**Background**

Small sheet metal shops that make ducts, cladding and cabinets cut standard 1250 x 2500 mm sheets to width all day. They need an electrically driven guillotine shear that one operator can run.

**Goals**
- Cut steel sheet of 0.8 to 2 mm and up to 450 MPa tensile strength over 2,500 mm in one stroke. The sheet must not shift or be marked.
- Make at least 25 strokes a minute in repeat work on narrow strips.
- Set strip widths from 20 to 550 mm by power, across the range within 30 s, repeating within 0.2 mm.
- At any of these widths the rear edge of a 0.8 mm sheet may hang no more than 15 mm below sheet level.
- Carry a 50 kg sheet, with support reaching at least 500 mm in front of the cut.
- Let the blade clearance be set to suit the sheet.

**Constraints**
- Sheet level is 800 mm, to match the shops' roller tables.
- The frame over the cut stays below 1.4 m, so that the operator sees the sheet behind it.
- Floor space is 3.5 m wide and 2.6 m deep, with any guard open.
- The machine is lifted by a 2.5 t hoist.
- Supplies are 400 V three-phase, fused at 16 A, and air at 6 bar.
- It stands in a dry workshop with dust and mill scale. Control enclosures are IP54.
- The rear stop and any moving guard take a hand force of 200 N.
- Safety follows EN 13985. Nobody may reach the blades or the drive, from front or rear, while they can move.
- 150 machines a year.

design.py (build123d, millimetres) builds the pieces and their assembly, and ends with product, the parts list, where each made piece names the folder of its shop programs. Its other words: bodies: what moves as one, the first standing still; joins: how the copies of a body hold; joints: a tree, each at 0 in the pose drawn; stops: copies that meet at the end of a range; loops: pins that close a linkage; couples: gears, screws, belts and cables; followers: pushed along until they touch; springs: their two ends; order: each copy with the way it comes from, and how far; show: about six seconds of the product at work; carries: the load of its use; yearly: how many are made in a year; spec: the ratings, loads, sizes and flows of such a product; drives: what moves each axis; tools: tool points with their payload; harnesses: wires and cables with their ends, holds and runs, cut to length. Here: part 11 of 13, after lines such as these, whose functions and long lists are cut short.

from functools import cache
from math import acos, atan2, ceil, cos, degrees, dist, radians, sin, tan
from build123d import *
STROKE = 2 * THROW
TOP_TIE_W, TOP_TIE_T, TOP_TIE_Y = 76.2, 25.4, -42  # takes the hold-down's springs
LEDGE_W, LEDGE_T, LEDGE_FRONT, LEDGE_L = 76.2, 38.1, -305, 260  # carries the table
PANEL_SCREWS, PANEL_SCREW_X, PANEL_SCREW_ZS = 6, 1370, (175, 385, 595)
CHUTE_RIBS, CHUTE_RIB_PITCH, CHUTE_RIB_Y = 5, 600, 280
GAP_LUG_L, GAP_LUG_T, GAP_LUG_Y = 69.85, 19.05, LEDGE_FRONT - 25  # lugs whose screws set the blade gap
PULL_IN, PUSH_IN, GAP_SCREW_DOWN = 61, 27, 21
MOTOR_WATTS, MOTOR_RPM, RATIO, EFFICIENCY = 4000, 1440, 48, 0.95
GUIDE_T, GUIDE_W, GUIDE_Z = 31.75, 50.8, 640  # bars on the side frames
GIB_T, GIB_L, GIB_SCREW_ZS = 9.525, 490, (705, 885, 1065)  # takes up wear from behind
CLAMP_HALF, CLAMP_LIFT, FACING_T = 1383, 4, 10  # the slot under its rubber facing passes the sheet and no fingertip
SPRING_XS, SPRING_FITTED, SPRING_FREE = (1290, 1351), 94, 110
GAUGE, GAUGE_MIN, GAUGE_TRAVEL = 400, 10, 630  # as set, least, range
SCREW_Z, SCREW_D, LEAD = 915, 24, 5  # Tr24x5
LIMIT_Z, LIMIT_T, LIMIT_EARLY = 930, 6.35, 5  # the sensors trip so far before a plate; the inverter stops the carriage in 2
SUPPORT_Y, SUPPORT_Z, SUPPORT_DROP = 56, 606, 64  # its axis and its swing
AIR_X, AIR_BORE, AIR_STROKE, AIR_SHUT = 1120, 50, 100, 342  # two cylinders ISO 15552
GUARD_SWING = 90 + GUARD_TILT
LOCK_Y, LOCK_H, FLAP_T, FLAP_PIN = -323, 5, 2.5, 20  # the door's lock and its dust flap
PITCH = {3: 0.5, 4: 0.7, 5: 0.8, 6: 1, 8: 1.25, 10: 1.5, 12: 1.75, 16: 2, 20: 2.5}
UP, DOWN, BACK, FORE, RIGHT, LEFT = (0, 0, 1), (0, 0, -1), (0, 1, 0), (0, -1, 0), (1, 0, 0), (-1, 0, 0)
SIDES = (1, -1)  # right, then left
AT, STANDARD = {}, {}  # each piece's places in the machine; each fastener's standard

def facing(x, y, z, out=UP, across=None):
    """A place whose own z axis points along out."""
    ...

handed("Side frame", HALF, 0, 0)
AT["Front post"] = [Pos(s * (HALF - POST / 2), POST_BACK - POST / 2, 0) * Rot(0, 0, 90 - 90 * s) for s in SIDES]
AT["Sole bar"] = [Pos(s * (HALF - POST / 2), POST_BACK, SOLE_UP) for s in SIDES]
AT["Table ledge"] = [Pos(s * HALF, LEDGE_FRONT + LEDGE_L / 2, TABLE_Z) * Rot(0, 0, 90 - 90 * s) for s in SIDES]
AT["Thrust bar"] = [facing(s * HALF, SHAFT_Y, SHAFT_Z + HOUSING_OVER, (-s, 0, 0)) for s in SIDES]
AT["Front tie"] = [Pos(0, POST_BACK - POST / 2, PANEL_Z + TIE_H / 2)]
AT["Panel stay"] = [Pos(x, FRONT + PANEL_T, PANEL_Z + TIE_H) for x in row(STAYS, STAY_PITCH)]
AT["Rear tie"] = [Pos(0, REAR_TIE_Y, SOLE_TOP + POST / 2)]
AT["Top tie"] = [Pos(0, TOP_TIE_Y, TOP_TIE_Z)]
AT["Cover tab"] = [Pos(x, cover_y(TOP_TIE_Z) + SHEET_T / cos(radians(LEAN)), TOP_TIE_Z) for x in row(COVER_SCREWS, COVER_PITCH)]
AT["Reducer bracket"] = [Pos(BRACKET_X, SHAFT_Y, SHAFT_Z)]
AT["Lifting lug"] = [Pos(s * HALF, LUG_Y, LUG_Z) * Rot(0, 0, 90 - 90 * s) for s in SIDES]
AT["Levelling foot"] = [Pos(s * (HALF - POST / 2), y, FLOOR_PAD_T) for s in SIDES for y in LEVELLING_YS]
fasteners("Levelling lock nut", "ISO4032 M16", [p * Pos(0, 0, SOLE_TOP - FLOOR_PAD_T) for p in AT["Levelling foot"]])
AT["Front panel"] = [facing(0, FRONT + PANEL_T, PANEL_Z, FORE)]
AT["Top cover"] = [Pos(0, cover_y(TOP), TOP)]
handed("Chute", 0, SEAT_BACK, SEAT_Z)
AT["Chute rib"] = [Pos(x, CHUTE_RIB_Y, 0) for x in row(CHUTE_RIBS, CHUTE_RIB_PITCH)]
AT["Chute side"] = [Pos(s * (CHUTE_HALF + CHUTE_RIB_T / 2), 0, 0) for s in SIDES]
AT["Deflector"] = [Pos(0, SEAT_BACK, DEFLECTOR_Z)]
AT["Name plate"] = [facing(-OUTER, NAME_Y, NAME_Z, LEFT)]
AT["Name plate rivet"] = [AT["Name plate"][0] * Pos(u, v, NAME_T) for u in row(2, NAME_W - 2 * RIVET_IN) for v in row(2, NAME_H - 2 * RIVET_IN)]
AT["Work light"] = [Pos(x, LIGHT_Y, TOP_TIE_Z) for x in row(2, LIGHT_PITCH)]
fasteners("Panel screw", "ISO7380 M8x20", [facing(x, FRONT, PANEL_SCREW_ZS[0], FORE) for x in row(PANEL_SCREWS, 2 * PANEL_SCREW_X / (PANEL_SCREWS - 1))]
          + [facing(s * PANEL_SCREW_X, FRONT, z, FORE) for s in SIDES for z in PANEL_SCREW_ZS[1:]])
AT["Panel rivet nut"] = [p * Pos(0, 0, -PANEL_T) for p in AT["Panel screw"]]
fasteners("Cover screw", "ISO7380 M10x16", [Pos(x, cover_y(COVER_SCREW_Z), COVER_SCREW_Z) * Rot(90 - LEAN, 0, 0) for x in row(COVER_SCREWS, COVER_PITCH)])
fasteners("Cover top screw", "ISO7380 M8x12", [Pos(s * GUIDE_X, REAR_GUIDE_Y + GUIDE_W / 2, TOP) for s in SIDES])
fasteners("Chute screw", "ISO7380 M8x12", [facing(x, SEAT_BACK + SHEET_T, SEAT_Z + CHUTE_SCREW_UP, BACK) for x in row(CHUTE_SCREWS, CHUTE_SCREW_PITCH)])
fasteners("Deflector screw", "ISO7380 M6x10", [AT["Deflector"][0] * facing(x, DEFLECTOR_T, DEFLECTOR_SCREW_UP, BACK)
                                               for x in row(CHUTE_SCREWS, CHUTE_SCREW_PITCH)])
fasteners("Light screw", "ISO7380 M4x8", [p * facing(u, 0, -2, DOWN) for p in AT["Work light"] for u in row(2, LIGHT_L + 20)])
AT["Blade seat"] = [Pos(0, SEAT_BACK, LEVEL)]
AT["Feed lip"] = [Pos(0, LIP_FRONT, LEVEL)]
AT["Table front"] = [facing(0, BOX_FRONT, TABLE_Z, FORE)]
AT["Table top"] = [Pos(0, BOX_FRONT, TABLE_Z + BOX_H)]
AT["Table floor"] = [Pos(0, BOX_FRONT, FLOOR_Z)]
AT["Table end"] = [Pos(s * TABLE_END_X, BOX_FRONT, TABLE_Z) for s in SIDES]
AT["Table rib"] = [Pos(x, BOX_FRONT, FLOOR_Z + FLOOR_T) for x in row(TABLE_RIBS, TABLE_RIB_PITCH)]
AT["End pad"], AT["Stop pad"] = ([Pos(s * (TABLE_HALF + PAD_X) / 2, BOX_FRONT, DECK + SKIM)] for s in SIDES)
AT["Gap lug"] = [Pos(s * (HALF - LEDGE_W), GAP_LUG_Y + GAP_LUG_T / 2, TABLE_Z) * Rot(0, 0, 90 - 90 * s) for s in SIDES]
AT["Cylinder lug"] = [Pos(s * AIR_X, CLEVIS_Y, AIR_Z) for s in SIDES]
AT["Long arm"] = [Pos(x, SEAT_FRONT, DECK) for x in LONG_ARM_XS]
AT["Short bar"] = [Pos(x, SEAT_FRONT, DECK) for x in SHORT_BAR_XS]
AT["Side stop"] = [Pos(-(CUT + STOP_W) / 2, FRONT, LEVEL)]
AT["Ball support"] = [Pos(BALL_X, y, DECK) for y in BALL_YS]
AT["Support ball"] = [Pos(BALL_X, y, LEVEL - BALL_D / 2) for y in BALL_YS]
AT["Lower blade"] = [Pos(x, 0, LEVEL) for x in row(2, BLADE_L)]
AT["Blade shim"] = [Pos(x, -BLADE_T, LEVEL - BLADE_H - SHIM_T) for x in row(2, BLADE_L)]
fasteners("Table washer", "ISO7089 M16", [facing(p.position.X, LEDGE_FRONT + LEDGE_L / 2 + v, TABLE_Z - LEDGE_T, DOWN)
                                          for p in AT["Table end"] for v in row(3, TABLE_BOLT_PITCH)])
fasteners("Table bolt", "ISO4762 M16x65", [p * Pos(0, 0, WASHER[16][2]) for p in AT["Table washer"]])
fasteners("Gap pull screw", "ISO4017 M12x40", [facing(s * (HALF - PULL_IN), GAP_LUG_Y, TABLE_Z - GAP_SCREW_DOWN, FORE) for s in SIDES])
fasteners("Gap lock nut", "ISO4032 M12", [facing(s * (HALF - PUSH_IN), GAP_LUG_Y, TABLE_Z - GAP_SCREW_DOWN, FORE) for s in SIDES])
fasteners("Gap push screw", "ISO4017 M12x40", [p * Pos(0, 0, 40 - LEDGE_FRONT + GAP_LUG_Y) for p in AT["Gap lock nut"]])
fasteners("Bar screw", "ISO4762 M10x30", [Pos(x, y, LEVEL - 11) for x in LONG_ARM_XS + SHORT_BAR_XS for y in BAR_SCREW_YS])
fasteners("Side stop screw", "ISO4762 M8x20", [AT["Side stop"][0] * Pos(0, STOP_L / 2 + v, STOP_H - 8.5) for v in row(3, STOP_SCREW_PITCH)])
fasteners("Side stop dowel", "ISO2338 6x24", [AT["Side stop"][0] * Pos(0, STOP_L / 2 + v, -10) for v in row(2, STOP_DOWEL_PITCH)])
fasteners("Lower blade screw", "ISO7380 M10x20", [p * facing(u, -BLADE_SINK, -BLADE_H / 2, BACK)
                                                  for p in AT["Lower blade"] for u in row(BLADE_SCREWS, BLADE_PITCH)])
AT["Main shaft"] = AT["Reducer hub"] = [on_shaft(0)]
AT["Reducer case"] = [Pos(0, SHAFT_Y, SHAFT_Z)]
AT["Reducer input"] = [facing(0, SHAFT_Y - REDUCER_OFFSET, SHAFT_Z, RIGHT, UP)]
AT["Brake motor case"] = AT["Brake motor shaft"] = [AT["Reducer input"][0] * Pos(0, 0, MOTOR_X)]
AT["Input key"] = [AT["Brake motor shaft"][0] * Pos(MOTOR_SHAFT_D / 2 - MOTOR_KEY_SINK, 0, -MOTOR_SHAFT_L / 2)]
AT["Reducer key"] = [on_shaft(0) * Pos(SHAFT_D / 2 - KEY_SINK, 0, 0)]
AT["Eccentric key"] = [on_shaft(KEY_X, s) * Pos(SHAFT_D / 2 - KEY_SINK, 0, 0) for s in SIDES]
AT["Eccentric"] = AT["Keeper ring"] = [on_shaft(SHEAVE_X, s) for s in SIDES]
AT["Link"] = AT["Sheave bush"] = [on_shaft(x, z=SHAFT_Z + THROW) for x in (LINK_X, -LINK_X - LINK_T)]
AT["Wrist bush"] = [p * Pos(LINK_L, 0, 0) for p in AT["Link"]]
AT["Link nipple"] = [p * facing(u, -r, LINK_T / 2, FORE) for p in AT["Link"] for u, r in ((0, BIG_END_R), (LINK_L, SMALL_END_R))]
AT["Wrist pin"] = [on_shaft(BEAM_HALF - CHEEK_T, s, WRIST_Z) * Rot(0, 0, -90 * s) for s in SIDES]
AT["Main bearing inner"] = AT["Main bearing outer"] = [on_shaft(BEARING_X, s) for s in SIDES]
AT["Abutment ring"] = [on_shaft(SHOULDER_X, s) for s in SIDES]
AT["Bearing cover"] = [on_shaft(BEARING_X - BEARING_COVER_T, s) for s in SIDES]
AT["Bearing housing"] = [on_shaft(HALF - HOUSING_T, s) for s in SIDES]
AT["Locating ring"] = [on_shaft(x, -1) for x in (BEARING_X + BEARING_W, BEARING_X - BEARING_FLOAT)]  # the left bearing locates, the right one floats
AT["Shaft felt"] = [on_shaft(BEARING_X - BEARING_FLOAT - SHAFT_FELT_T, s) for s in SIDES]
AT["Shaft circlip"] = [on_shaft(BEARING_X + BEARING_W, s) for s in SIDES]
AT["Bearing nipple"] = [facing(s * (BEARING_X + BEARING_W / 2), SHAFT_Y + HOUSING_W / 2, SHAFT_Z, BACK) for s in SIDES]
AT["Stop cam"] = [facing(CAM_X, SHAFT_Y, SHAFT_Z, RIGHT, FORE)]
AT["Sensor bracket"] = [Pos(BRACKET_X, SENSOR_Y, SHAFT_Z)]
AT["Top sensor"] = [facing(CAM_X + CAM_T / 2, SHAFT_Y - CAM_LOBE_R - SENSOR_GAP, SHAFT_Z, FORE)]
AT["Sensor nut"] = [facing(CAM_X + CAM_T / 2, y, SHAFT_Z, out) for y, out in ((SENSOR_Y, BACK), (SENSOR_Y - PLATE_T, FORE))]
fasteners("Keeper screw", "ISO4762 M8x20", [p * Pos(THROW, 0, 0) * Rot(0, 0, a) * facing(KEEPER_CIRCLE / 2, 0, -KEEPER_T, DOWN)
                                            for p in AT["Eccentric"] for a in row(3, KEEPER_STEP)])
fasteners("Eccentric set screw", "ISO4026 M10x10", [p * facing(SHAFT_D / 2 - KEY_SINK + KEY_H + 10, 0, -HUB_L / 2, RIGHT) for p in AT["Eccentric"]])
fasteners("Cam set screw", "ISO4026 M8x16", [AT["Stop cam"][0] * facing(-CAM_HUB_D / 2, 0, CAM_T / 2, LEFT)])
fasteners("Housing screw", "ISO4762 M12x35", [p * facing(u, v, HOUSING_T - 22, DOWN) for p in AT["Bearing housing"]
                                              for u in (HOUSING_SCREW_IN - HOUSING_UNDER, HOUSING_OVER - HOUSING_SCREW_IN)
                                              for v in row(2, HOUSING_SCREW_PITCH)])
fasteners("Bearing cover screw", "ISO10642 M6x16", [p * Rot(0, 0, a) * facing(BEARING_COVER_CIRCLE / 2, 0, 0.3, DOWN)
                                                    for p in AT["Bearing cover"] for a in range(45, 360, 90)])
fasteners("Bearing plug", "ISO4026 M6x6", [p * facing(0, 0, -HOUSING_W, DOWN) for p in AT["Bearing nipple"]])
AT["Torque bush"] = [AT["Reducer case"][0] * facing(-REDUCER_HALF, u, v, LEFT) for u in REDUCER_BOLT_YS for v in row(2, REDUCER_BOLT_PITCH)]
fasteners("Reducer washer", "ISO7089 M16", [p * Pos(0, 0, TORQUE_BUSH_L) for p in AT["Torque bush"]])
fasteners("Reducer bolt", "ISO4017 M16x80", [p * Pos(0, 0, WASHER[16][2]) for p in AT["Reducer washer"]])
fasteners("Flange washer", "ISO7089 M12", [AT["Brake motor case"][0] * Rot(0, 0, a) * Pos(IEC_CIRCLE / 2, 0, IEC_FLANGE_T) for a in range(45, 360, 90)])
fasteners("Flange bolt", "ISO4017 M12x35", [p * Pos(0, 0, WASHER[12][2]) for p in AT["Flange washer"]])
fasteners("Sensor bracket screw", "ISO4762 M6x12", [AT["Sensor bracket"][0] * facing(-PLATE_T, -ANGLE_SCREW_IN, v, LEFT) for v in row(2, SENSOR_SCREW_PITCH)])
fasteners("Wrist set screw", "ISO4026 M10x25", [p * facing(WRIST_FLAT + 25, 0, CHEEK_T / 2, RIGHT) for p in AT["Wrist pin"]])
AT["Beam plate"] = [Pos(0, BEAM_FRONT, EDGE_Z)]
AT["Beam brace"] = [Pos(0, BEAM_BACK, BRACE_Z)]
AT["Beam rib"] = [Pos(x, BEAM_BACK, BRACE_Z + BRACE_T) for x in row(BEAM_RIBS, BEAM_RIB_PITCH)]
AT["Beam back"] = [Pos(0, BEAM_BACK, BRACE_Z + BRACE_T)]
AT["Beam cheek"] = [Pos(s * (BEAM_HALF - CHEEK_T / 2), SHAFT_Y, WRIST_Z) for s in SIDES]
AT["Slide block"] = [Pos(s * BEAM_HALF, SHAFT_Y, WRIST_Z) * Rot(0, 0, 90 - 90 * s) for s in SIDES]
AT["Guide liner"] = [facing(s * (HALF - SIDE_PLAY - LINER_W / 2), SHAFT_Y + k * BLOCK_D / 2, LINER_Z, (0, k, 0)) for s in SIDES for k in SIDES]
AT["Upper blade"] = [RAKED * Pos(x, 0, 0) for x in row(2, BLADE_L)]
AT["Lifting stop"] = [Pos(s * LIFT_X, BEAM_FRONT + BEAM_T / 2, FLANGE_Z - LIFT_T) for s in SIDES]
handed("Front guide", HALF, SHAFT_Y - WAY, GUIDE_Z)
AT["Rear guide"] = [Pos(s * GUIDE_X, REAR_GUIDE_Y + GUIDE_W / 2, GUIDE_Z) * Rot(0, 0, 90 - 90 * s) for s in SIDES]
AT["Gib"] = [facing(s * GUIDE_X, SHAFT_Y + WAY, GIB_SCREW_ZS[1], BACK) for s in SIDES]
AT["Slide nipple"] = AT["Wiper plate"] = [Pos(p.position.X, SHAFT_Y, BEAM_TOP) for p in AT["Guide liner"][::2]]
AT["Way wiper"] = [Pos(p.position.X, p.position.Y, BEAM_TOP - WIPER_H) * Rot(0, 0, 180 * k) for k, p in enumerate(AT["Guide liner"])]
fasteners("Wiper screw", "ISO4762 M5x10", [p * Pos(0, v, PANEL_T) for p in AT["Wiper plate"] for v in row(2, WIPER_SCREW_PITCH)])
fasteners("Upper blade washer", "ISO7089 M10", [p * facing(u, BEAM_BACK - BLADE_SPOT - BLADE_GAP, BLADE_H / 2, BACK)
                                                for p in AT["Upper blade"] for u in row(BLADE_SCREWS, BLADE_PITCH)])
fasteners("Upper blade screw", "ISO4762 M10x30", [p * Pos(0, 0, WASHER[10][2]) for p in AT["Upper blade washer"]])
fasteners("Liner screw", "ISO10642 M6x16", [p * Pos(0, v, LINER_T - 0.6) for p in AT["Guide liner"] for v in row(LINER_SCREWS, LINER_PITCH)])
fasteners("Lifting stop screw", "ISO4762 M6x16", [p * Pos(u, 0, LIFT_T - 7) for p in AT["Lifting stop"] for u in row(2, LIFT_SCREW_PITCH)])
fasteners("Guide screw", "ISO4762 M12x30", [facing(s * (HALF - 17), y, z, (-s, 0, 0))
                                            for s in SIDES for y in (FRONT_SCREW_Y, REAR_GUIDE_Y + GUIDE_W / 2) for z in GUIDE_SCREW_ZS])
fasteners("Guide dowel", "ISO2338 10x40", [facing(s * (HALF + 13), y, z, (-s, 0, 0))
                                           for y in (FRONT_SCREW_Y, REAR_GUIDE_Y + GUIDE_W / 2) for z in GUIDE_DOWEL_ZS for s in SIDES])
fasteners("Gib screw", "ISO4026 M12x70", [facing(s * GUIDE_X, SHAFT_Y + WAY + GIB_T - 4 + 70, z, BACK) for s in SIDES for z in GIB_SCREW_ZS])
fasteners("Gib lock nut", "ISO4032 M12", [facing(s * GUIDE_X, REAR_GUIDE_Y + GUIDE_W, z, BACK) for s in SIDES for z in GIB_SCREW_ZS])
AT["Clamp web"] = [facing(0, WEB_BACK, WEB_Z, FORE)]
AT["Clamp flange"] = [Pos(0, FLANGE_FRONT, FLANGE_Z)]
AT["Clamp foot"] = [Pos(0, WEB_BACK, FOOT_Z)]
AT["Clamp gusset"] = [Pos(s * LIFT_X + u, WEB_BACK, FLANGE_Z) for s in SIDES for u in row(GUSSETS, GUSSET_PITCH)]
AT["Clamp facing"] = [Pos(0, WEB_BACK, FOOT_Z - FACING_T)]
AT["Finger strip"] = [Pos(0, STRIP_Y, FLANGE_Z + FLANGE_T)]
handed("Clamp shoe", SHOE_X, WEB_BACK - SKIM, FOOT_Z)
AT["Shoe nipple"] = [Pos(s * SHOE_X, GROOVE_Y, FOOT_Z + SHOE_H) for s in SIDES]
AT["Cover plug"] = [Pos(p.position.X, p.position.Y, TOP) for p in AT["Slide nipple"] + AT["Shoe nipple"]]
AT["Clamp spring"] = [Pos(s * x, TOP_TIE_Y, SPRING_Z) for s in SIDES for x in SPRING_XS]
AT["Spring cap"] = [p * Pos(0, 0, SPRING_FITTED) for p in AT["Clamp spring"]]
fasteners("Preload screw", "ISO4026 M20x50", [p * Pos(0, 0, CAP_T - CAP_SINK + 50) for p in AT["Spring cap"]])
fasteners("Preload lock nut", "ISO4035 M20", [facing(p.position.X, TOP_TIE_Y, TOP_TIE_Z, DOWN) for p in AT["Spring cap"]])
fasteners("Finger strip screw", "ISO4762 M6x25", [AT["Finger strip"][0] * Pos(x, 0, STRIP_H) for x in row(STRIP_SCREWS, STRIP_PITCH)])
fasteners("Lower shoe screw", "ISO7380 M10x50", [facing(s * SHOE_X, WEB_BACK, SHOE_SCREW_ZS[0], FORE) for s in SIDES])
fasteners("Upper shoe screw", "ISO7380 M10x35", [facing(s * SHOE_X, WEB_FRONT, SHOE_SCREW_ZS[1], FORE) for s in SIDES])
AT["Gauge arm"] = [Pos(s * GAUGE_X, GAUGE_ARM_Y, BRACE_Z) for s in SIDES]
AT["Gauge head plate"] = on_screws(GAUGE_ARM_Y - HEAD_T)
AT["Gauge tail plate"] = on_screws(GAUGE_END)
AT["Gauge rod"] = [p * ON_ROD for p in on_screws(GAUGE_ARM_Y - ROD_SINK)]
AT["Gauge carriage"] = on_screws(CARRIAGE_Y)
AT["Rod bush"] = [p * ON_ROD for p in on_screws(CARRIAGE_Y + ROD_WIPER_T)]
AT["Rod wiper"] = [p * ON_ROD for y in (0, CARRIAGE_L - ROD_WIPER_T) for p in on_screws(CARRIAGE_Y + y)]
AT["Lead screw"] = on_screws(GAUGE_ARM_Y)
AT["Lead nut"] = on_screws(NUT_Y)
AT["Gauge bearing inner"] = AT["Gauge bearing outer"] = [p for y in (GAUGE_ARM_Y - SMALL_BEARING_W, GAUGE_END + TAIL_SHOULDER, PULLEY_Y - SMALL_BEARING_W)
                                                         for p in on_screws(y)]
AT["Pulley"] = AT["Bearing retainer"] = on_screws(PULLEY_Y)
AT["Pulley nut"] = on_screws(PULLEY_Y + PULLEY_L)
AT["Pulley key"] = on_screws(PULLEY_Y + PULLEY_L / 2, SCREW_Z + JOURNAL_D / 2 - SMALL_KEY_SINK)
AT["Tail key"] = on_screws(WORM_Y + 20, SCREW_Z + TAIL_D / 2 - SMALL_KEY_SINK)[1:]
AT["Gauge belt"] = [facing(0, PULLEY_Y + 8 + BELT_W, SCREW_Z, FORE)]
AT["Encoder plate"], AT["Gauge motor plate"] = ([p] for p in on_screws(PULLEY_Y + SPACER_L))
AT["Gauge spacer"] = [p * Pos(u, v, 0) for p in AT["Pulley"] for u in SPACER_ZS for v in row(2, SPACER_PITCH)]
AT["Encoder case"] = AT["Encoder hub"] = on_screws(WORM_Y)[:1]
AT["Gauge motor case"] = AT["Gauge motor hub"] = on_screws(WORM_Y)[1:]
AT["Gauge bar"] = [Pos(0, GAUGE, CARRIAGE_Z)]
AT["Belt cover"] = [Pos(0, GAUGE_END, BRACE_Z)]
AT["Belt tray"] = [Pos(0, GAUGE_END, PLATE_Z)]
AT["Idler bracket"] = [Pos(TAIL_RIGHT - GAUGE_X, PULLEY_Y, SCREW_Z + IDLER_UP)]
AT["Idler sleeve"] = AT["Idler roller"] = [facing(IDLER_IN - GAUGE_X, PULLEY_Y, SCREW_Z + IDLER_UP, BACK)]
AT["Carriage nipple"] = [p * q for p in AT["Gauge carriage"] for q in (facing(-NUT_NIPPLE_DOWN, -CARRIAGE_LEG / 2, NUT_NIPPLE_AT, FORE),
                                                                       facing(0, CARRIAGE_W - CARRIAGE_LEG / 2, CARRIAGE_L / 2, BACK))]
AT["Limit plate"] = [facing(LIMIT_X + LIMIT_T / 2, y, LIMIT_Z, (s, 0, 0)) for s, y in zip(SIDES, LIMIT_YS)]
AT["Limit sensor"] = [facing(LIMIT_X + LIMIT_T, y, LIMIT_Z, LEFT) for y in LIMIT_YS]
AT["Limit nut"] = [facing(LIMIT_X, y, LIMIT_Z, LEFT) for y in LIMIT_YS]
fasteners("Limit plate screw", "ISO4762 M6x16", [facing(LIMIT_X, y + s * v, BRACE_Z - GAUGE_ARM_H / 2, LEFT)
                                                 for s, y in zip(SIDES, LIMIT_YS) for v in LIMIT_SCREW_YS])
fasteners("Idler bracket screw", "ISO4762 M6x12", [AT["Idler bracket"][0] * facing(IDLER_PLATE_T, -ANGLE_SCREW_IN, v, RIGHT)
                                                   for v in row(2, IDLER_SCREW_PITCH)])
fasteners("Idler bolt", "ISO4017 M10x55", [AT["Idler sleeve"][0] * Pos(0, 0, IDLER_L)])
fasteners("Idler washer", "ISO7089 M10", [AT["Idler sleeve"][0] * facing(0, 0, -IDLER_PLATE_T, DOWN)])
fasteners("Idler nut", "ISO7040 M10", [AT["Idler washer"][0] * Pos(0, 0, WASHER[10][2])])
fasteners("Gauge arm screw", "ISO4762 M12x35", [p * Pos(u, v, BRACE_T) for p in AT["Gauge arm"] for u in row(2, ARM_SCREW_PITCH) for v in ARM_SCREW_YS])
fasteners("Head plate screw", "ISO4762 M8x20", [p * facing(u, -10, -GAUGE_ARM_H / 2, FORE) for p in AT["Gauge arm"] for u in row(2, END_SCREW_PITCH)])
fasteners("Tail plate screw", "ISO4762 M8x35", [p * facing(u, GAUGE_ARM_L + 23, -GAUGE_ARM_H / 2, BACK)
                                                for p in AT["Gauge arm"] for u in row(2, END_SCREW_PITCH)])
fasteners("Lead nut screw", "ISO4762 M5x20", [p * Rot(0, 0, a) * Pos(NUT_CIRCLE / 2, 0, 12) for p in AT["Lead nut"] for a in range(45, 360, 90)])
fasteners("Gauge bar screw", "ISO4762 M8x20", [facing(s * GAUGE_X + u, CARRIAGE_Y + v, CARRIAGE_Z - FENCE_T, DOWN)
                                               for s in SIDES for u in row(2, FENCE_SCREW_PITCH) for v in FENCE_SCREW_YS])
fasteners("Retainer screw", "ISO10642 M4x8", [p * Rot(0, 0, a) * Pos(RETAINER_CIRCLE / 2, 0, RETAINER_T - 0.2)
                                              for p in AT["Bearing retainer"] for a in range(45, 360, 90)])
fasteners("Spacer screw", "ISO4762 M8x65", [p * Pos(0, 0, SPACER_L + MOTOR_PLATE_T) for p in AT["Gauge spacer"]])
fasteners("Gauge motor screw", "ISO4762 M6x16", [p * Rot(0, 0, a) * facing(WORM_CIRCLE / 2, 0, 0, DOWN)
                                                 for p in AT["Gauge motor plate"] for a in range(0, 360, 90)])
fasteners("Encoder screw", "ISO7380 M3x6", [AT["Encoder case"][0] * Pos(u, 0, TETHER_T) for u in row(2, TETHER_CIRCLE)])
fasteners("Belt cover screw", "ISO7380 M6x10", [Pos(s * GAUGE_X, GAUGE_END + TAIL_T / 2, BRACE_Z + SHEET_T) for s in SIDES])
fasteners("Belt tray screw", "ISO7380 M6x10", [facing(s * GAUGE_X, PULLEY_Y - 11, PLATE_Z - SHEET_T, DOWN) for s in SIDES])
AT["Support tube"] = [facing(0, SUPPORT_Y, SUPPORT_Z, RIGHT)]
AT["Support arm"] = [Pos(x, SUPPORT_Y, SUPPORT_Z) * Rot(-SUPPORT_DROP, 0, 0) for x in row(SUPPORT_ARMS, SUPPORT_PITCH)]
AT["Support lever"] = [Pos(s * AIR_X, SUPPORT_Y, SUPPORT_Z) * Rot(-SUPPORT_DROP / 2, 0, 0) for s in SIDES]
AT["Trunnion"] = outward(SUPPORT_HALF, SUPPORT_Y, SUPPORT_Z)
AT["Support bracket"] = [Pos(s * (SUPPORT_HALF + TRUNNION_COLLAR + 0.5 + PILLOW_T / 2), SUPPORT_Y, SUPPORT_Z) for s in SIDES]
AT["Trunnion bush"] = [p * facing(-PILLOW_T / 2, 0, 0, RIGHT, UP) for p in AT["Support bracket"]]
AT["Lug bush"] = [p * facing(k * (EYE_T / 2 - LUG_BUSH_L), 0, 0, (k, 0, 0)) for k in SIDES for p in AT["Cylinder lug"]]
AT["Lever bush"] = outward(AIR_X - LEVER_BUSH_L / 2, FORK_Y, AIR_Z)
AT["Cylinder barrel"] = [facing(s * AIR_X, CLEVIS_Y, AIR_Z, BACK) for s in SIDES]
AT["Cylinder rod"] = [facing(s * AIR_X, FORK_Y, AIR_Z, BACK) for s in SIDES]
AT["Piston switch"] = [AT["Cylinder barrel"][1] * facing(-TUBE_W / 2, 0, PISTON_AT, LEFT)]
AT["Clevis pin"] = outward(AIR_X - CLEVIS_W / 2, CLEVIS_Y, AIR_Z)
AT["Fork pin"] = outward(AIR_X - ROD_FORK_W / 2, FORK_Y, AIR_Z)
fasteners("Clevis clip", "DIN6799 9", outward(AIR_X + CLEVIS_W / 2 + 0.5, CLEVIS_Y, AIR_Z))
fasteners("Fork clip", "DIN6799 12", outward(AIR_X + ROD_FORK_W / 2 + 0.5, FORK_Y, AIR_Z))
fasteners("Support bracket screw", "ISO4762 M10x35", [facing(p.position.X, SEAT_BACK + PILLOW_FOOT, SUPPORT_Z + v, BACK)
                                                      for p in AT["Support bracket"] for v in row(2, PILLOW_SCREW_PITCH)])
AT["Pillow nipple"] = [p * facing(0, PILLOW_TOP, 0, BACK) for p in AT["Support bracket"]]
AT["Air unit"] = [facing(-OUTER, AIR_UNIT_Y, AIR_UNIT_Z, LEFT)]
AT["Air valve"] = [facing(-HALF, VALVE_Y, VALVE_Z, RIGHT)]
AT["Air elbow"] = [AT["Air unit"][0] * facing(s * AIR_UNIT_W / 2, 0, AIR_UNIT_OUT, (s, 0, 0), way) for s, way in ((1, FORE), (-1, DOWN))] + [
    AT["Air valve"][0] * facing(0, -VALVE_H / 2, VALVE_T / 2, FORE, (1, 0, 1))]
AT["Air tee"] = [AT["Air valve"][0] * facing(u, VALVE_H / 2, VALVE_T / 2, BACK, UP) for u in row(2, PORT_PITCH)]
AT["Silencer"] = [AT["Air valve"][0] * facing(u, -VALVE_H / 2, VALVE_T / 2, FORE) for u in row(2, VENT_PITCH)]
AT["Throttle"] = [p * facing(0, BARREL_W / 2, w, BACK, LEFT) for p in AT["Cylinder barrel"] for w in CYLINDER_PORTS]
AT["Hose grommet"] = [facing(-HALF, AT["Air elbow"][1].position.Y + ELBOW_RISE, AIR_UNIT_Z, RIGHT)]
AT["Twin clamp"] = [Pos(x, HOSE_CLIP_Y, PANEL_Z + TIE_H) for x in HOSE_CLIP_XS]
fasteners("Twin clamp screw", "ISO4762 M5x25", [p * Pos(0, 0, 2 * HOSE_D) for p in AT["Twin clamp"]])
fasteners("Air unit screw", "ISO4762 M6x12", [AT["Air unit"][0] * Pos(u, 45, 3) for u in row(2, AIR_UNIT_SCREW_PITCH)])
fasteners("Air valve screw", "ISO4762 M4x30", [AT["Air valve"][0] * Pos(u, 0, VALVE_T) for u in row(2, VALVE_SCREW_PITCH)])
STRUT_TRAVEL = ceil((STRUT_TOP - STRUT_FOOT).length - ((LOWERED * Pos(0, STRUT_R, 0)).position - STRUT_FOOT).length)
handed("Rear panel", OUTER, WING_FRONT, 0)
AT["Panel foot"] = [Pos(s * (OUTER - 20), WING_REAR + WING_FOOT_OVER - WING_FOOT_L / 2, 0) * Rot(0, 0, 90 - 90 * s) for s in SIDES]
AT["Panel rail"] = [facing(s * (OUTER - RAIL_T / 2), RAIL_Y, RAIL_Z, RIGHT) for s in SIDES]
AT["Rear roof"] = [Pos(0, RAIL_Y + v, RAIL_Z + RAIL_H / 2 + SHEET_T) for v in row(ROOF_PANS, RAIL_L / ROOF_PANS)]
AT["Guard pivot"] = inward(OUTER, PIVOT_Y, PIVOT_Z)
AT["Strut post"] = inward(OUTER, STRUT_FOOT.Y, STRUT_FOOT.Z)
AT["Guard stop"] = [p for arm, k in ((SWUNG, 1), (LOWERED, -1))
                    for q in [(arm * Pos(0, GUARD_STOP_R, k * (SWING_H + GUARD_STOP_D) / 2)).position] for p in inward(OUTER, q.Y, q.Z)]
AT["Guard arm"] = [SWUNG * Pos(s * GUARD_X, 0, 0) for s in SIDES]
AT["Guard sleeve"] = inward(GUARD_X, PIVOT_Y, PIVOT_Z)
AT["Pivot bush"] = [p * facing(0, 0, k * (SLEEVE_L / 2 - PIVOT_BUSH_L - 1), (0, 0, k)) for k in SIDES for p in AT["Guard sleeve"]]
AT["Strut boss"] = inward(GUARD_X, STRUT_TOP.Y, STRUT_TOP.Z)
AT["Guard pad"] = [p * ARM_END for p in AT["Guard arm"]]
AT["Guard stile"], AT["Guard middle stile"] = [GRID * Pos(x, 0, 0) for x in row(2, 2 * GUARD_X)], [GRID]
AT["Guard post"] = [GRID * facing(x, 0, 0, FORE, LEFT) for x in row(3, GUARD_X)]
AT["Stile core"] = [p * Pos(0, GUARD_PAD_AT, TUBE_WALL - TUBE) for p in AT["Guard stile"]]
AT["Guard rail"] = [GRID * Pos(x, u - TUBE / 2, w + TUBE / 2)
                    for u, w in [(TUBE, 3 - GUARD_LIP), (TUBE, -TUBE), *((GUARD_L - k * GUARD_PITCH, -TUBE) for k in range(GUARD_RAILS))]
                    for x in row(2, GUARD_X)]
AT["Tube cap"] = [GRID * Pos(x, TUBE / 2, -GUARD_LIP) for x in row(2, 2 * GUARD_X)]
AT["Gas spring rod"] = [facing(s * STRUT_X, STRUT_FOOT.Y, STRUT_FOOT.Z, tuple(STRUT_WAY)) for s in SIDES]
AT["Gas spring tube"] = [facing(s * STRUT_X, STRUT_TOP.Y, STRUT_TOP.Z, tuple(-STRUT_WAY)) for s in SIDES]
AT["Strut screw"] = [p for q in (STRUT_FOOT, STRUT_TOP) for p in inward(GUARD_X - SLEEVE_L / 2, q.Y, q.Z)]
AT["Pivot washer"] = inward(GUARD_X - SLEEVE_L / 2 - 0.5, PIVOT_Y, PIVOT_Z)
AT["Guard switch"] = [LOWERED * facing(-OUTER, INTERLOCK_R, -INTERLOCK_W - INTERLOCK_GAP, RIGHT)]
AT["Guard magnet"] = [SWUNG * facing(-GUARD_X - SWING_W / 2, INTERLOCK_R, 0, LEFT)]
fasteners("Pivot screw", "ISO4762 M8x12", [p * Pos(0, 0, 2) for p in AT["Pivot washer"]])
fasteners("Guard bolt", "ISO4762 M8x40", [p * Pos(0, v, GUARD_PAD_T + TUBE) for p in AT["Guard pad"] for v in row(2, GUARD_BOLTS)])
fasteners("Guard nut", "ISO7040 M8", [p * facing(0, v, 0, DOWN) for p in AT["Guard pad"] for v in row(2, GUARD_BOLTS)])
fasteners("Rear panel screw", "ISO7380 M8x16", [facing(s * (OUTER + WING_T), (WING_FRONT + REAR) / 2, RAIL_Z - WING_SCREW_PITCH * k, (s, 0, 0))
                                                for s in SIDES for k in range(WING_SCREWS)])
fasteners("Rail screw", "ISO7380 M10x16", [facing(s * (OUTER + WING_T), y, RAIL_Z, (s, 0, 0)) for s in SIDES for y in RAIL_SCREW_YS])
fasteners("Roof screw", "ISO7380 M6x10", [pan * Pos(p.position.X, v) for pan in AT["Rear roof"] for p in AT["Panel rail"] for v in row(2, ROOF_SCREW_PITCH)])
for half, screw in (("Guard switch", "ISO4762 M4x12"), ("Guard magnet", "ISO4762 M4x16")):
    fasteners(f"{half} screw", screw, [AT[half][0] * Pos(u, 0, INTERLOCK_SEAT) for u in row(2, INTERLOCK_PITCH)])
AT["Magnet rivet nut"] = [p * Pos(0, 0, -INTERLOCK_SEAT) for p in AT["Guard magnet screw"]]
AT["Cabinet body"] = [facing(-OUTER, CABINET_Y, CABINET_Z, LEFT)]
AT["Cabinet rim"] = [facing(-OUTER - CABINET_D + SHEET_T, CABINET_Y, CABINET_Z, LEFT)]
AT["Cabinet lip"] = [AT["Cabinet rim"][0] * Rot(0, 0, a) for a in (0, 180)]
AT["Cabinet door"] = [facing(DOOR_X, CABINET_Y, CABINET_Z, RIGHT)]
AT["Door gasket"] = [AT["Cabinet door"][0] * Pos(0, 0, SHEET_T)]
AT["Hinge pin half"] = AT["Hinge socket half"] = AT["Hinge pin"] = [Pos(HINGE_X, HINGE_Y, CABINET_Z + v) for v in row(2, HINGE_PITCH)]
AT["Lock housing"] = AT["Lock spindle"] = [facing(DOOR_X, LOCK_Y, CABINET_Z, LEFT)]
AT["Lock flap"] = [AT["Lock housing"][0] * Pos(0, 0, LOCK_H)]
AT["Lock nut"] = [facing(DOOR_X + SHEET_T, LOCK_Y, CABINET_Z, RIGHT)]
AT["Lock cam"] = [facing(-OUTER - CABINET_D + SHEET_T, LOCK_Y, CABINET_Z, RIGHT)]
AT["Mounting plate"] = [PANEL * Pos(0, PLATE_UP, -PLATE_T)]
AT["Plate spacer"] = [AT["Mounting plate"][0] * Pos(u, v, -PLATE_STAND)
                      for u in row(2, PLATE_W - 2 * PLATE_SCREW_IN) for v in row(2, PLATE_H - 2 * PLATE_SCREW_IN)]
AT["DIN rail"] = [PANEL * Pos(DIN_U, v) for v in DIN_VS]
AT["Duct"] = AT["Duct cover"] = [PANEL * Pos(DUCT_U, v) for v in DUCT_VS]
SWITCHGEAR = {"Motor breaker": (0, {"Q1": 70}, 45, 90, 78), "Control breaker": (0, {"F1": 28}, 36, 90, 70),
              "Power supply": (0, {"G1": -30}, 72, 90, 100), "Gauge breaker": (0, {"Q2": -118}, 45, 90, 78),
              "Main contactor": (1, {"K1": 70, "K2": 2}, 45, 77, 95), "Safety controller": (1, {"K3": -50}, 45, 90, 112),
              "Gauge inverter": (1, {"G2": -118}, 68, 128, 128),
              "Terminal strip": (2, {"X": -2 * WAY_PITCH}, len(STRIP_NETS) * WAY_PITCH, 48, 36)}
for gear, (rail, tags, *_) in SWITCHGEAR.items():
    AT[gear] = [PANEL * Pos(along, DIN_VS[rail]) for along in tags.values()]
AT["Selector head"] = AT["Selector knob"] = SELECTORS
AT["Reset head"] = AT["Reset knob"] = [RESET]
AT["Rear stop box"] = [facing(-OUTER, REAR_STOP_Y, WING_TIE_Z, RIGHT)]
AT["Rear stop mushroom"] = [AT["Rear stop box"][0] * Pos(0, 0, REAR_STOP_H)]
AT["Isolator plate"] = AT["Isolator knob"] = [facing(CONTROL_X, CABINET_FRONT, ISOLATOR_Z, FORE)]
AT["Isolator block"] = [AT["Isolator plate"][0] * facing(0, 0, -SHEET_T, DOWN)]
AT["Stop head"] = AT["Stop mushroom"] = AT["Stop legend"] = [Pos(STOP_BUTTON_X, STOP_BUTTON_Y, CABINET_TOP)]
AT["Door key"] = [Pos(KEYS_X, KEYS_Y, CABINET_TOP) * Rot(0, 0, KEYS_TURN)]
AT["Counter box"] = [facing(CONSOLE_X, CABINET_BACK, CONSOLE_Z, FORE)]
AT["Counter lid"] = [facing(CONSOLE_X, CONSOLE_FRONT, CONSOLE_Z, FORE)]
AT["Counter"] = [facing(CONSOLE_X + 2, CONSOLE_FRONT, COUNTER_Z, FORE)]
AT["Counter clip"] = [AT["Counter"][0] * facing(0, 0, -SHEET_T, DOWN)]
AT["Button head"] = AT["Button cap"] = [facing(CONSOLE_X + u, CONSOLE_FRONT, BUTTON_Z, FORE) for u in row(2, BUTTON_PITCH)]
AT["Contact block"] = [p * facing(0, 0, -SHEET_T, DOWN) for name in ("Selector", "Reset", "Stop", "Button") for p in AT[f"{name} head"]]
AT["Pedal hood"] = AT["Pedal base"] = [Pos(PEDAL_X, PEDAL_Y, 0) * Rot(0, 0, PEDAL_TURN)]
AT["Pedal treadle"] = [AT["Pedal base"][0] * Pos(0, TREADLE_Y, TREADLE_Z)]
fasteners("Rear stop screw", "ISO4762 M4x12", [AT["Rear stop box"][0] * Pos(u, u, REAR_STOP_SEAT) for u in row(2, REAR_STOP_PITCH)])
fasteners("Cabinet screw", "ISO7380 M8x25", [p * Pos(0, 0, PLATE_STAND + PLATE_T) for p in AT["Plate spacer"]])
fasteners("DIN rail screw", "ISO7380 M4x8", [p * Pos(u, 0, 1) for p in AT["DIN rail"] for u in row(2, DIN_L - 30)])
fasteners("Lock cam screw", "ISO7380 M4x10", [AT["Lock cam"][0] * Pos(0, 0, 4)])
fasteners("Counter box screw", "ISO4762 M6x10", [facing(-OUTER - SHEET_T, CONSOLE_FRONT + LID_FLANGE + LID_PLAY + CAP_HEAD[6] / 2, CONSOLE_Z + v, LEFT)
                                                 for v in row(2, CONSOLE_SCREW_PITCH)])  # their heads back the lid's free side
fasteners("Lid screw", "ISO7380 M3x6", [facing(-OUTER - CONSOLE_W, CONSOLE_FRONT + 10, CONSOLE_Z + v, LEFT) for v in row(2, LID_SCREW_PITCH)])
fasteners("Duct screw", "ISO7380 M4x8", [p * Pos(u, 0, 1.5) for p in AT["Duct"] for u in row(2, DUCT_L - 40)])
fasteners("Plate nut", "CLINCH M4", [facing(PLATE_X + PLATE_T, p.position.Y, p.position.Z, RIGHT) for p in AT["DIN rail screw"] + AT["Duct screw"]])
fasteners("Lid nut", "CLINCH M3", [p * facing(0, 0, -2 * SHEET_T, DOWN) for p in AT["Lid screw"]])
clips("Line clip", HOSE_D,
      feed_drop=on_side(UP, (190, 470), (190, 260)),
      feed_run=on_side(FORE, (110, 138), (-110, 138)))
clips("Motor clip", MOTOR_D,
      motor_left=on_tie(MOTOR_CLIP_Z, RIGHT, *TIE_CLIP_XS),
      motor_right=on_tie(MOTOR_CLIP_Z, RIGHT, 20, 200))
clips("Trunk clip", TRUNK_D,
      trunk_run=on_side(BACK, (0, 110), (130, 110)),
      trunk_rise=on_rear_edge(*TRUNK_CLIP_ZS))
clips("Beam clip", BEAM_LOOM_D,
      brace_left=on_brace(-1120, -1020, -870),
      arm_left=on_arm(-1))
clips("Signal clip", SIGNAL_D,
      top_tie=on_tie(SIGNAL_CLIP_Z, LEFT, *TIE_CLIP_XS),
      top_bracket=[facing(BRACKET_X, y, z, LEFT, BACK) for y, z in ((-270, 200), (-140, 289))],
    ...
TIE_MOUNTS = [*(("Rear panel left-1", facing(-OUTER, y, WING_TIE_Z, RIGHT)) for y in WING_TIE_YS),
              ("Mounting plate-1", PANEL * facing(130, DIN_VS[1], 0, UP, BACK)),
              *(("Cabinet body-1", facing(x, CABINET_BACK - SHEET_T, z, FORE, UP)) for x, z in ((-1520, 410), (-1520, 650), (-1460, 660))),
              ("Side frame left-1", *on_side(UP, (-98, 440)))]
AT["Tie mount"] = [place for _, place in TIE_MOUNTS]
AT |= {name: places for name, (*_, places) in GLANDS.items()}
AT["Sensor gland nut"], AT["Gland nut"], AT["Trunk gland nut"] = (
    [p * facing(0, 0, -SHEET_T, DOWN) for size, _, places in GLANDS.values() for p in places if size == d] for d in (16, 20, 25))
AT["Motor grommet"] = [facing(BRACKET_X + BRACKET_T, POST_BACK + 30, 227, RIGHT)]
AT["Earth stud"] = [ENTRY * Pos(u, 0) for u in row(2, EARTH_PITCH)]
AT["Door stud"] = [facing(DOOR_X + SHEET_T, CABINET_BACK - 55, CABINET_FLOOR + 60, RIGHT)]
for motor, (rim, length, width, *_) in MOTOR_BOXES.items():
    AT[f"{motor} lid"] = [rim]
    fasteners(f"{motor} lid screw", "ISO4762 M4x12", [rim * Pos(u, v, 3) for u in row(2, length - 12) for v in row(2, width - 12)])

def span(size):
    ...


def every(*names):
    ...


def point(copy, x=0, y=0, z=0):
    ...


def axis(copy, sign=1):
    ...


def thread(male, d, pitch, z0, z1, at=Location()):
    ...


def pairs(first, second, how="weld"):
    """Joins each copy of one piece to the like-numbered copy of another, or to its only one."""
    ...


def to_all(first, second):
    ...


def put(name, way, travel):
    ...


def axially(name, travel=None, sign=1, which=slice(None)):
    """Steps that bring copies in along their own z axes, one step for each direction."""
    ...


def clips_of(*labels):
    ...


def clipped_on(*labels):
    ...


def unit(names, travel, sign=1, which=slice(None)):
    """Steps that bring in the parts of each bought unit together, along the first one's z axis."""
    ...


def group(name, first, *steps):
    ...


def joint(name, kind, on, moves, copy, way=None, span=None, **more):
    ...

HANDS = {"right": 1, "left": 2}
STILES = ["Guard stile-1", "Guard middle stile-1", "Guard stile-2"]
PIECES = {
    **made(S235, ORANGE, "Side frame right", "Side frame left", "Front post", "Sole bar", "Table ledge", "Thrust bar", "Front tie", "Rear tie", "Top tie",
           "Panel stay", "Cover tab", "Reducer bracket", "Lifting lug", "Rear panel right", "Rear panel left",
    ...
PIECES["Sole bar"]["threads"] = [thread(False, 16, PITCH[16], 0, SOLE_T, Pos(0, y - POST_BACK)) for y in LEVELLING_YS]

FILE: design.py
PIECES["Gap lug"]["threads"] = [thread(False, 12, PITCH[12], *span(GAP_LUG_T), facing(LEDGE_W - PUSH_IN, 0, -GAP_SCREW_DOWN, BACK))]
PIECES["Rear guide"]["threads"] = [thread(False, 12, PITCH[12], *span(GUIDE_W), facing(0, 0, z - GUIDE_Z, BACK)) for z in GIB_SCREW_ZS]
PIECES["Top tie"]["threads"] = [thread(False, 20, PITCH[20], 0, TOP_TIE_T, Pos(s * x, 0)) for s in SIDES for x in SPRING_XS]
PIECES["Limit plate"]["threads"] = [thread(False, 12, 1, *span(LIMIT_T))]

BODIES = {
    "frame": ["Side frame left-1"],
    "crankshaft": every("Main shaft", "Reducer hub", "Reducer key", "Eccentric", "Eccentric key", "Eccentric set screw", "Keeper ring", "Keeper screw",
                        "Abutment ring", "Main bearing inner", "Shaft circlip", "Stop cam", "Cam set screw"),
    "rotor": every("Brake motor shaft", "Input key", "Reducer input"),
    "beam": every("Beam plate", "Beam brace", "Beam rib", "Beam back", "Beam cheek", "Slide block",
                  "Guide liner", "Liner screw", "Upper blade", "Upper blade washer", "Upper blade screw",
                  "Lifting stop", "Lifting stop screw", "Wrist pin", "Wrist set screw", "Gauge arm", "Gauge arm screw", "Gauge head plate", "Head plate screw",
                  "Gauge tail plate", "Tail plate screw", "Gauge rod", "Gauge bearing outer", "Bearing retainer",
                  "Retainer screw", "Gauge belt", "Gauge motor plate", "Encoder plate", "Encoder screw", "Gauge spacer", "Spacer screw",
                  "Gauge motor screw", "Gauge motor case", "Encoder case", "Belt cover", "Belt cover screw", "Belt tray", "Belt tray screw", "Slide nipple",
                  "Idler bracket", "Idler bracket screw", "Idler sleeve", "Idler bolt", "Idler washer", "Idler nut",
                  "Limit plate", "Limit plate screw", "Limit sensor", "Limit nut",
                  "Gauge motor lid", "Gauge motor lid screw", "Way wiper", "Wiper plate", "Wiper screw")
    + clips_of("brace_left", "brace_middle", "brace_under", "arm_left", "arm_right"),
    "idler": every("Idler roller"),
    "hold-down": every("Clamp web", "Clamp flange", "Clamp gusset", "Clamp foot", "Clamp facing", "Clamp shoe right",
                       "Clamp shoe left", "Lower shoe screw", "Upper shoe screw", "Shoe nipple", "Finger strip", "Finger strip screw"),
    "gauge": every("Gauge bar", "Gauge bar screw", "Gauge carriage", "Rod bush", "Rod wiper", "Lead nut", "Lead nut screw", "Carriage nipple"),
    "support": every("Support tube", "Support arm", "Support lever", "Lever bush", "Trunnion"),
    "guard": every("Guard arm", "Guard sleeve", "Pivot bush", "Strut boss", "Guard pad", "Guard stile", "Guard middle stile", "Stile core", "Guard post",
                   "Guard rail", "Tube cap", "Guard bolt", "Guard nut", "Guard magnet", "Guard magnet screw", "Magnet rivet nut") + every("Strut screw")[2:],
    "door": every("Cabinet door", "Door gasket", "Hinge socket half", "Lock housing", "Lock nut", "Door stud"),
    "latch": every("Lock spindle", "Lock cam", "Lock cam screw"),
    "flap": every("Lock flap"),
    "isolator": every("Isolator knob"),
    "mushroom": every("Stop mushroom"),
    "rear mushroom": every("Rear stop mushroom"),
    "reset knob": every("Reset knob"),
    "treadle": every("Pedal treadle"),
}

JOINTS = [
    joint("crank", "hinge", "frame", "crankshaft", "Main shaft-1"),
    joint("motor rotor", "hinge", "frame", "rotor", "Brake motor shaft-1"),
    joint("blade beam", "slide", "frame", "beam", "Guide liner-1", UP, [-STROKE, 0]),
    joint("hold-down", "slide", "frame", "hold-down", "Clamp shoe right-1", UP, [-CLAMP_LIFT, 0]),
    joint("back gauge", "slide", "beam", "gauge", "Rod bush-1", BACK, [GAUGE_MIN - GAUGE, GAUGE_MIN + GAUGE_TRAVEL - GAUGE]),
    joint("belt idler", "hinge", "beam", "idler", "Idler roller-1"),
    joint("sheet support", "hinge", "frame", "support", "Support tube-1", RIGHT, [0, SUPPORT_DROP]),
    # The gas springs press the guard to its upper stops, and its own weight keeps it on the lower ones
    joint("rear guard", "hinge", "frame", "guard", "Guard sleeve-1", LEFT, [0, GUARD_SWING], holds_by=["Gas spring tube-1", "Gas spring rod-1"]),
    joint("cabinet door", "hinge", "frame", "door", "Hinge pin half-1", DOWN, [0, 197], after={"door lock": 90}),
    joint("door lock", "hinge", "door", "latch", "Lock spindle-1", None, [0, 90], holds_by=["Lock housing-1", "Lock spindle-1"]),
    joint("dust flap", "hinge", "door", "flap", "Lock flap-1", None, [0, 90], at=point("Lock flap-1", y=FLAP_PIN)),
    joint("main switch", "hinge", "frame", "isolator", "Isolator knob-1", BACK, [0, 90]),
    joint("emergency stop", "slide", "frame", "mushroom", "Stop mushroom-1", DOWN, [0, 4]),
    joint("rear emergency stop", "slide", "frame", "rear mushroom", "Rear stop mushroom-1", LEFT, [0, 4]),
    joint("reset selector", "hinge", "frame", "reset knob", "Reset knob-1", BACK, [0, 45]),
    joint("pedal", "hinge", "frame", "treadle", "Pedal treadle-1", AT["Pedal base"][0].x_axis.direction, [0, 8]),
]
LOOPS = []
for knob, use in zip(every("Selector knob"), ("mode", "support")):
    BODIES[f"{use} knob"] = [knob]
    JOINTS.append(joint(f"{use} selector", "hinge", "frame", f"{use} knob", knob, BACK, [0, 90]))
for cap, use in zip(every("Button cap"), ("gauge in", "gauge out")):
    BODIES[f"{use} cap"] = [cap]
    JOINTS.append(joint(f"{use} button", "slide", "frame", f"{use} cap", cap, BACK, [0, 4]))
for hand, n in HANDS.items():
    BODIES |= {
        f"{hand} link": [f"{name}-{n}" for name in ("Link", "Sheave bush", "Wrist bush")] + every("Link nipple")[2 * n - 2:2 * n],
        f"{hand} screw": [f"{name}-{n}" for name in ("Lead screw", "Pulley", "Pulley nut", "Pulley key")] + every("Gauge bearing inner")[n - 1::2]
        + (every("Encoder hub"), every("Gauge motor hub", "Tail key"))[n - 1],
        f"{hand} barrel": [f"Cylinder barrel-{n}", f"Clevis pin-{n}", f"Clevis clip-{n}"] + every("Throttle")[2 * n - 2:2 * n] + every("Piston switch")[:n - 1],
        f"{hand} piston": [f"Cylinder rod-{n}", f"Fork pin-{n}", f"Fork clip-{n}"],
        f"{hand} strut rod": [f"Gas spring rod-{n}"],
        f"{hand} strut tube": [f"Gas spring tube-{n}"],
    }
    JOINTS += [
        joint(f"{hand} big end", "hinge", "crankshaft", f"{hand} link", f"Link-{n}", RIGHT),
        joint(f"{hand} gauge screw", "hinge", "beam", f"{hand} screw", f"Lead screw-{n}"),
        joint(f"{hand} clevis", "hinge", "frame", f"{hand} barrel", f"Cylinder barrel-{n}", RIGHT),
        joint(f"{hand} cylinder", "slide", f"{hand} barrel", f"{hand} piston", f"Cylinder rod-{n}", None, [0, AIR_STROKE]),
        joint(f"{hand} strut eye", "hinge", "frame", f"{hand} strut rod", f"Gas spring rod-{n}", RIGHT),
        joint(f"{hand} gas spring", "slide", f"{hand} strut rod", f"{hand} strut tube", f"Gas spring tube-{n}", None, [0, STRUT_TRAVEL]),
    ]
    LOOPS += [{"between": [f"{hand} {end}", body], "at": point(f"{pin}-{n}"), "axis": list(RIGHT)}
              for end, body, pin in (("link", "beam", "Wrist bush"), ("piston", "support", "Cylinder rod"), ("strut tube", "guard", "Gas spring tube"))]
COUPLES = [{"follows": "motor rotor", "drive": "crank", "ratio": -RATIO, "between": ["Reducer input-1", "Reducer hub-1"], "unit": True},
           {"follows": "left gauge screw", "drive": "back gauge", "ratio": -360 / LEAD, "between": ["Lead screw-2", "Lead nut-2"], "unit": True},
           {"follows": "right gauge screw", "drive": "left gauge screw", "between": ["Pulley-1", "Pulley-2"], "belt": "Gauge belt-1"},
           {"follows": "belt idler", "drive": "left gauge screw", "between": ["Idler roller-1", "Pulley-2"], "belt": "Gauge belt-1", "crossed": True}]

JOINS = [  # welds are MAG fillets, TIG on the cabinet
    *(j for name in ("Front post", "Sole bar", "Table ledge", "Thrust bar", "Lifting lug") for j in pairs(name, "Side frame")),
    *(j for name in ("Rear tie", "Top tie") for hand in HANDS for j in to_all(name, f"Side frame {hand}")),
    *to_all("Front tie", "Front post"), *pairs("Panel stay", "Front tie"), *pairs("Cover tab", "Top tie"),
    *pairs("Reducer bracket", "Front tie"), *pairs("Reducer bracket", "Rear tie"),
    *([copy, {PANEL_SCREW_X: "Front post-1", -PANEL_SCREW_X: "Front post-2"}.get(point(copy)[0], "Front tie-1"), "stake"] for copy in every("Panel rivet nut")),
    *([copy, "Guard arm-2", "stake"] for copy in every("Magnet rivet nut")),
    *(j for name in ("Table front", "Blade seat", "Table end", "Table rib", "End pad", "Stop pad") for j in pairs(name, "Table top")),
    *(j for name in ("Table front", "Blade seat", "Table end", "Table rib", "Cylinder lug") for j in pairs(name, "Table floor")),
    *pairs("Gap lug", "Table end"), *pairs("Feed lip", "Blade seat"),
    *(j for web in ("Table end", "Table rib") for wall in ("Blade seat", "Table front") for j in pairs(web, wall)),
    *(j for name in ("Beam brace", "Beam rib", "Beam back", "Beam cheek") for j in pairs(name, "Beam plate")),
    *(j for name in ("Beam rib", "Beam back", "Beam cheek") for j in pairs(name, "Beam brace")),
    *pairs("Beam cheek", "Beam back"), *pairs("Slide block", "Beam cheek"),
    *(j for name in ("Clamp flange", "Clamp gusset", "Clamp foot") for j in pairs(name, "Clamp web")), *pairs("Clamp gusset", "Clamp flange"),
    *pairs("Clamp facing", "Clamp foot", "glue"), *pairs("Chute side", "Chute"),
    *([rib, "Chute left-1", "weld"] for rib in every("Chute rib")[:CHUTE_RIBS // 2 + 1]),
    *([rib, "Chute right-1", "weld"] for rib in every("Chute rib")[CHUTE_RIBS // 2:]),
    *pairs("Rod wiper", "Gauge carriage", "glue"), *pairs("Shaft felt", "Bearing cover", "glue"), *pairs("Shaft circlip", "Main shaft", "snap"),
    *([copy, f"Wiper plate-{k // 2 + 1}", "glue"] for k, copy in enumerate(every("Way wiper"))),
    *(j for name in ("Support arm", "Support lever", "Trunnion") for j in pairs(name, "Support tube")),
    *(j for name in ("Panel foot", "Guard pivot", "Strut post", "Guard stop") for j in pairs(name, "Rear panel")),
    *(j for name in ("Guard sleeve", "Strut boss", "Guard pad") for j in pairs(name, "Guard arm")),
    *([post, stile, "weld"] for post, stile in zip(every("Guard post"), STILES)),
    *([rail, (every("Guard post") if k < 2 else STILES)[k % 2 + end], "weld"] for k, rail in enumerate(every("Guard rail")) for end in (0, 1)),
    ["Tube cap-1", "Guard post-1", "press"], ["Tube cap-2", "Guard post-3", "press"],
    *pairs("Cabinet lip", "Cabinet rim"), *pairs("Door stud", "Cabinet door"), *pairs("Duct cover", "Duct", "snap"),
    *([copy, wall, "glue"] for copy, (wall, _) in zip(every("Tie mount"), TIE_MOUNTS)),
    *pairs("Cabinet rim", "Cabinet body"), *pairs("Hinge pin half", "Cabinet body"), *pairs("Hinge socket half", "Cabinet door"),
    *pairs("Door gasket", "Cabinet door", "glue"), *pairs("Door key", "Cabinet body", "rests"), *pairs("Counter clip", "Counter", "clamp"),
    ["Piston switch-1", "Cylinder barrel-2", "clamp"], *pairs("Encoder hub", "Lead screw", "clamp"),
    *(j for a, b in (("Sheave bush", "Link"), ("Wrist bush", "Link"), ("Rod bush", "Gauge carriage"), ("Trunnion bush", "Support bracket"),
                     ("Lug bush", "Cylinder lug"), ("Lever bush", "Support lever"), ("Pivot bush", "Guard sleeve"), ("Torque bush", "Reducer bracket"),
                     ("Main bearing inner", "Main shaft"), ("Gauge bearing inner", "Lead screw"), ("Name plate rivet", "Side frame left"),
                     ("Hinge pin", "Hinge pin half"),
                     ("Guide dowel", "Side frame"), ("Side stop dowel", "Stop pad"), ("Plate nut", "Mounting plate"), ("Lid nut", "Counter lid"))
      for j in pairs(a, b, "press")),  # wrapped bushes, 6203 seats, dowels and clinch nuts are drawn without their oversize
    *pairs("Hose grommet", "Side frame left", "snap"), *pairs("Motor grommet", "Reducer bracket", "snap"),
    *pairs("Cover plug", "Top cover", "snap"),
    *pairs("Blade shim", "Blade seat", "rests"),  # the blade stands on its shim and traps it

    *([copy, f"DIN rail-{rail + 1}", "snap"] for name, (rail, *_) in SWITCHGEAR.items() for copy in every(name)),
]


def main_bearing(n, rings=()):
    """A housing takes its bearing, between rings if it locates, and its cover, and is pressed on to the shaft."""
    own, inside = slice(n - 1, n), axis(f"Bearing housing-{n}", -1)
    return [group(f"cover {n}", f"Bearing cover-{n}", *axially("Shaft felt", 20, which=own)),
            group(f"bearing {n}", f"Bearing housing-{n}", *rings[:1], *unit(("Main bearing inner", "Main bearing outer"), 40, -1, own), *rings[1:],
                  put(f"@cover {n}", inside, 20), *axially("Bearing cover screw", which=slice(4 * n - 4, 4 * n)),
                  *axially("Bearing nipple", 15, which=own), *axially("Bearing plug", which=own)),
            put(f"@bearing {n}", axis(f"Bearing housing-{n}"), 50)]


def gauge_unit(n):
    """One arm of the back gauge, built on the bench; each bearing is pressed on with the screw's other end on the anvil."""
    own, two, four = slice(n - 1, n), slice(2 * n - 2, 2 * n), slice(4 * n - 4, 4 * n)
    bearing = ("Gauge bearing inner", "Gauge bearing outer")
    return group(f"gauge unit {n}", f"Gauge carriage-{n}", put(f"Rod bush-{n}", FORE, 100),
                 put(f"Rod wiper-{n}", FORE, 20), put(f"Rod wiper-{n + 2}", BACK, 20),
                 *axially("Carriage nipple", 15, which=two), *unit(("Lead nut", "Lead screw"), 500, 1, own), *axially("Lead nut screw", which=four),
                 put(f"Gauge rod-{n}", BACK, 520), put(f"Gauge tail plate-{n}", BACK, 160),
                 *unit(bearing, 160, 1, slice(n + 1, None, 2)), put(f"Bearing retainer-{n}", BACK, 130), *axially("Retainer screw", which=four),
                 *unit(bearing, 30, -1, own), put(f"Gauge head plate-{n}", FORE, 30), put(f"Gauge arm-{n}", UP, 60),
                 *axially("Head plate screw", which=two), *axially("Tail plate screw", which=two), put(f"Pulley key-{n}", UP, 80))


def wing(hand, n):
    """A rear panel with its foot, pins and rail, and the guard's arm for that side."""
    own, inside = slice(n - 1, None, 2), (LEFT, RIGHT)[n - 1]
    magnet = [*axially("Magnet rivet nut", 20), *axially("Guard magnet", 20), *axially("Guard magnet screw")] if hand == "left" else []
    return [group(f"{hand} panel", f"Rear panel {hand}-1", put(f"Panel foot-{n}", DOWN, 20),
                  *(s for name in ("Guard pivot", "Strut post", "Guard stop") for s in axially(name, 20, which=own)), put(f"Panel rail-{n}", inside, 20),
                  *axially("Rail screw", which=slice(2 * n - 2, 2 * n))),
            put(f"@{hand} panel", (RIGHT, LEFT)[n - 1], 100),
            group(f"{hand} guard arm", f"Guard arm-{n}", put(f"Guard sleeve-{n}", inside, 50),
                  put(f"Strut boss-{n}", inside, 50), put(f"Guard pad-{n}", UP, 20), *axially("Pivot bush", 30, which=own), *magnet),
            put(f"@{hand} guard arm", inside, 70)]


ORDER = [
    # Frame
    {"put": ["Rear tie-1"]}, put("Side frame right", RIGHT, 50), put("Side frame left", LEFT, 50), put("Top tie", UP, 60), put("Cover tab", FORE, 40),
    put("Sole bar", FORE, 640), put("Front post", FORE, 60), put("Front tie", FORE, 60), put("Panel stay", FORE, 30), put("Reducer bracket", UP, 300),
    put("Table ledge", BACK, 540), put("Thrust bar", BACK, 220), put("Lifting lug", UP, 80),
    put("Levelling foot", DOWN, 70), *axially("Levelling lock nut", 40),
    *axially("Panel rivet nut", 25), put("Name plate", LEFT, 10), *axially("Name plate rivet", 15),
    # Air valve, and the clips that the drive will hide
    group("valve", "Air valve-1", *axially("Air elbow", 20, which=slice(2, 3)), *axially("Air tee", 20), *axially("Silencer", 20)),
    put("@valve", RIGHT, 120), *axially("Air valve screw", 120),
    *axially("Hose grommet", 120), *axially("Motor grommet", 30), *axially("Twin clamp", 30), *axially("Twin clamp screw"),
    *clipped_on("motor_left", "motor_right", "top_tie", "top_bracket", "lamp_link"), put("Tie mount-8", RIGHT, 120),
    # Drive
    *(group(f"link {n}", f"Link-{n}", put(f"Sheave bush-{n}", RIGHT, 40), put(f"Wrist bush-{n}", RIGHT, 40),
            *axially("Link nipple", 15, which=slice(2 * n - 2, 2 * n))) for n in (1, 2)),
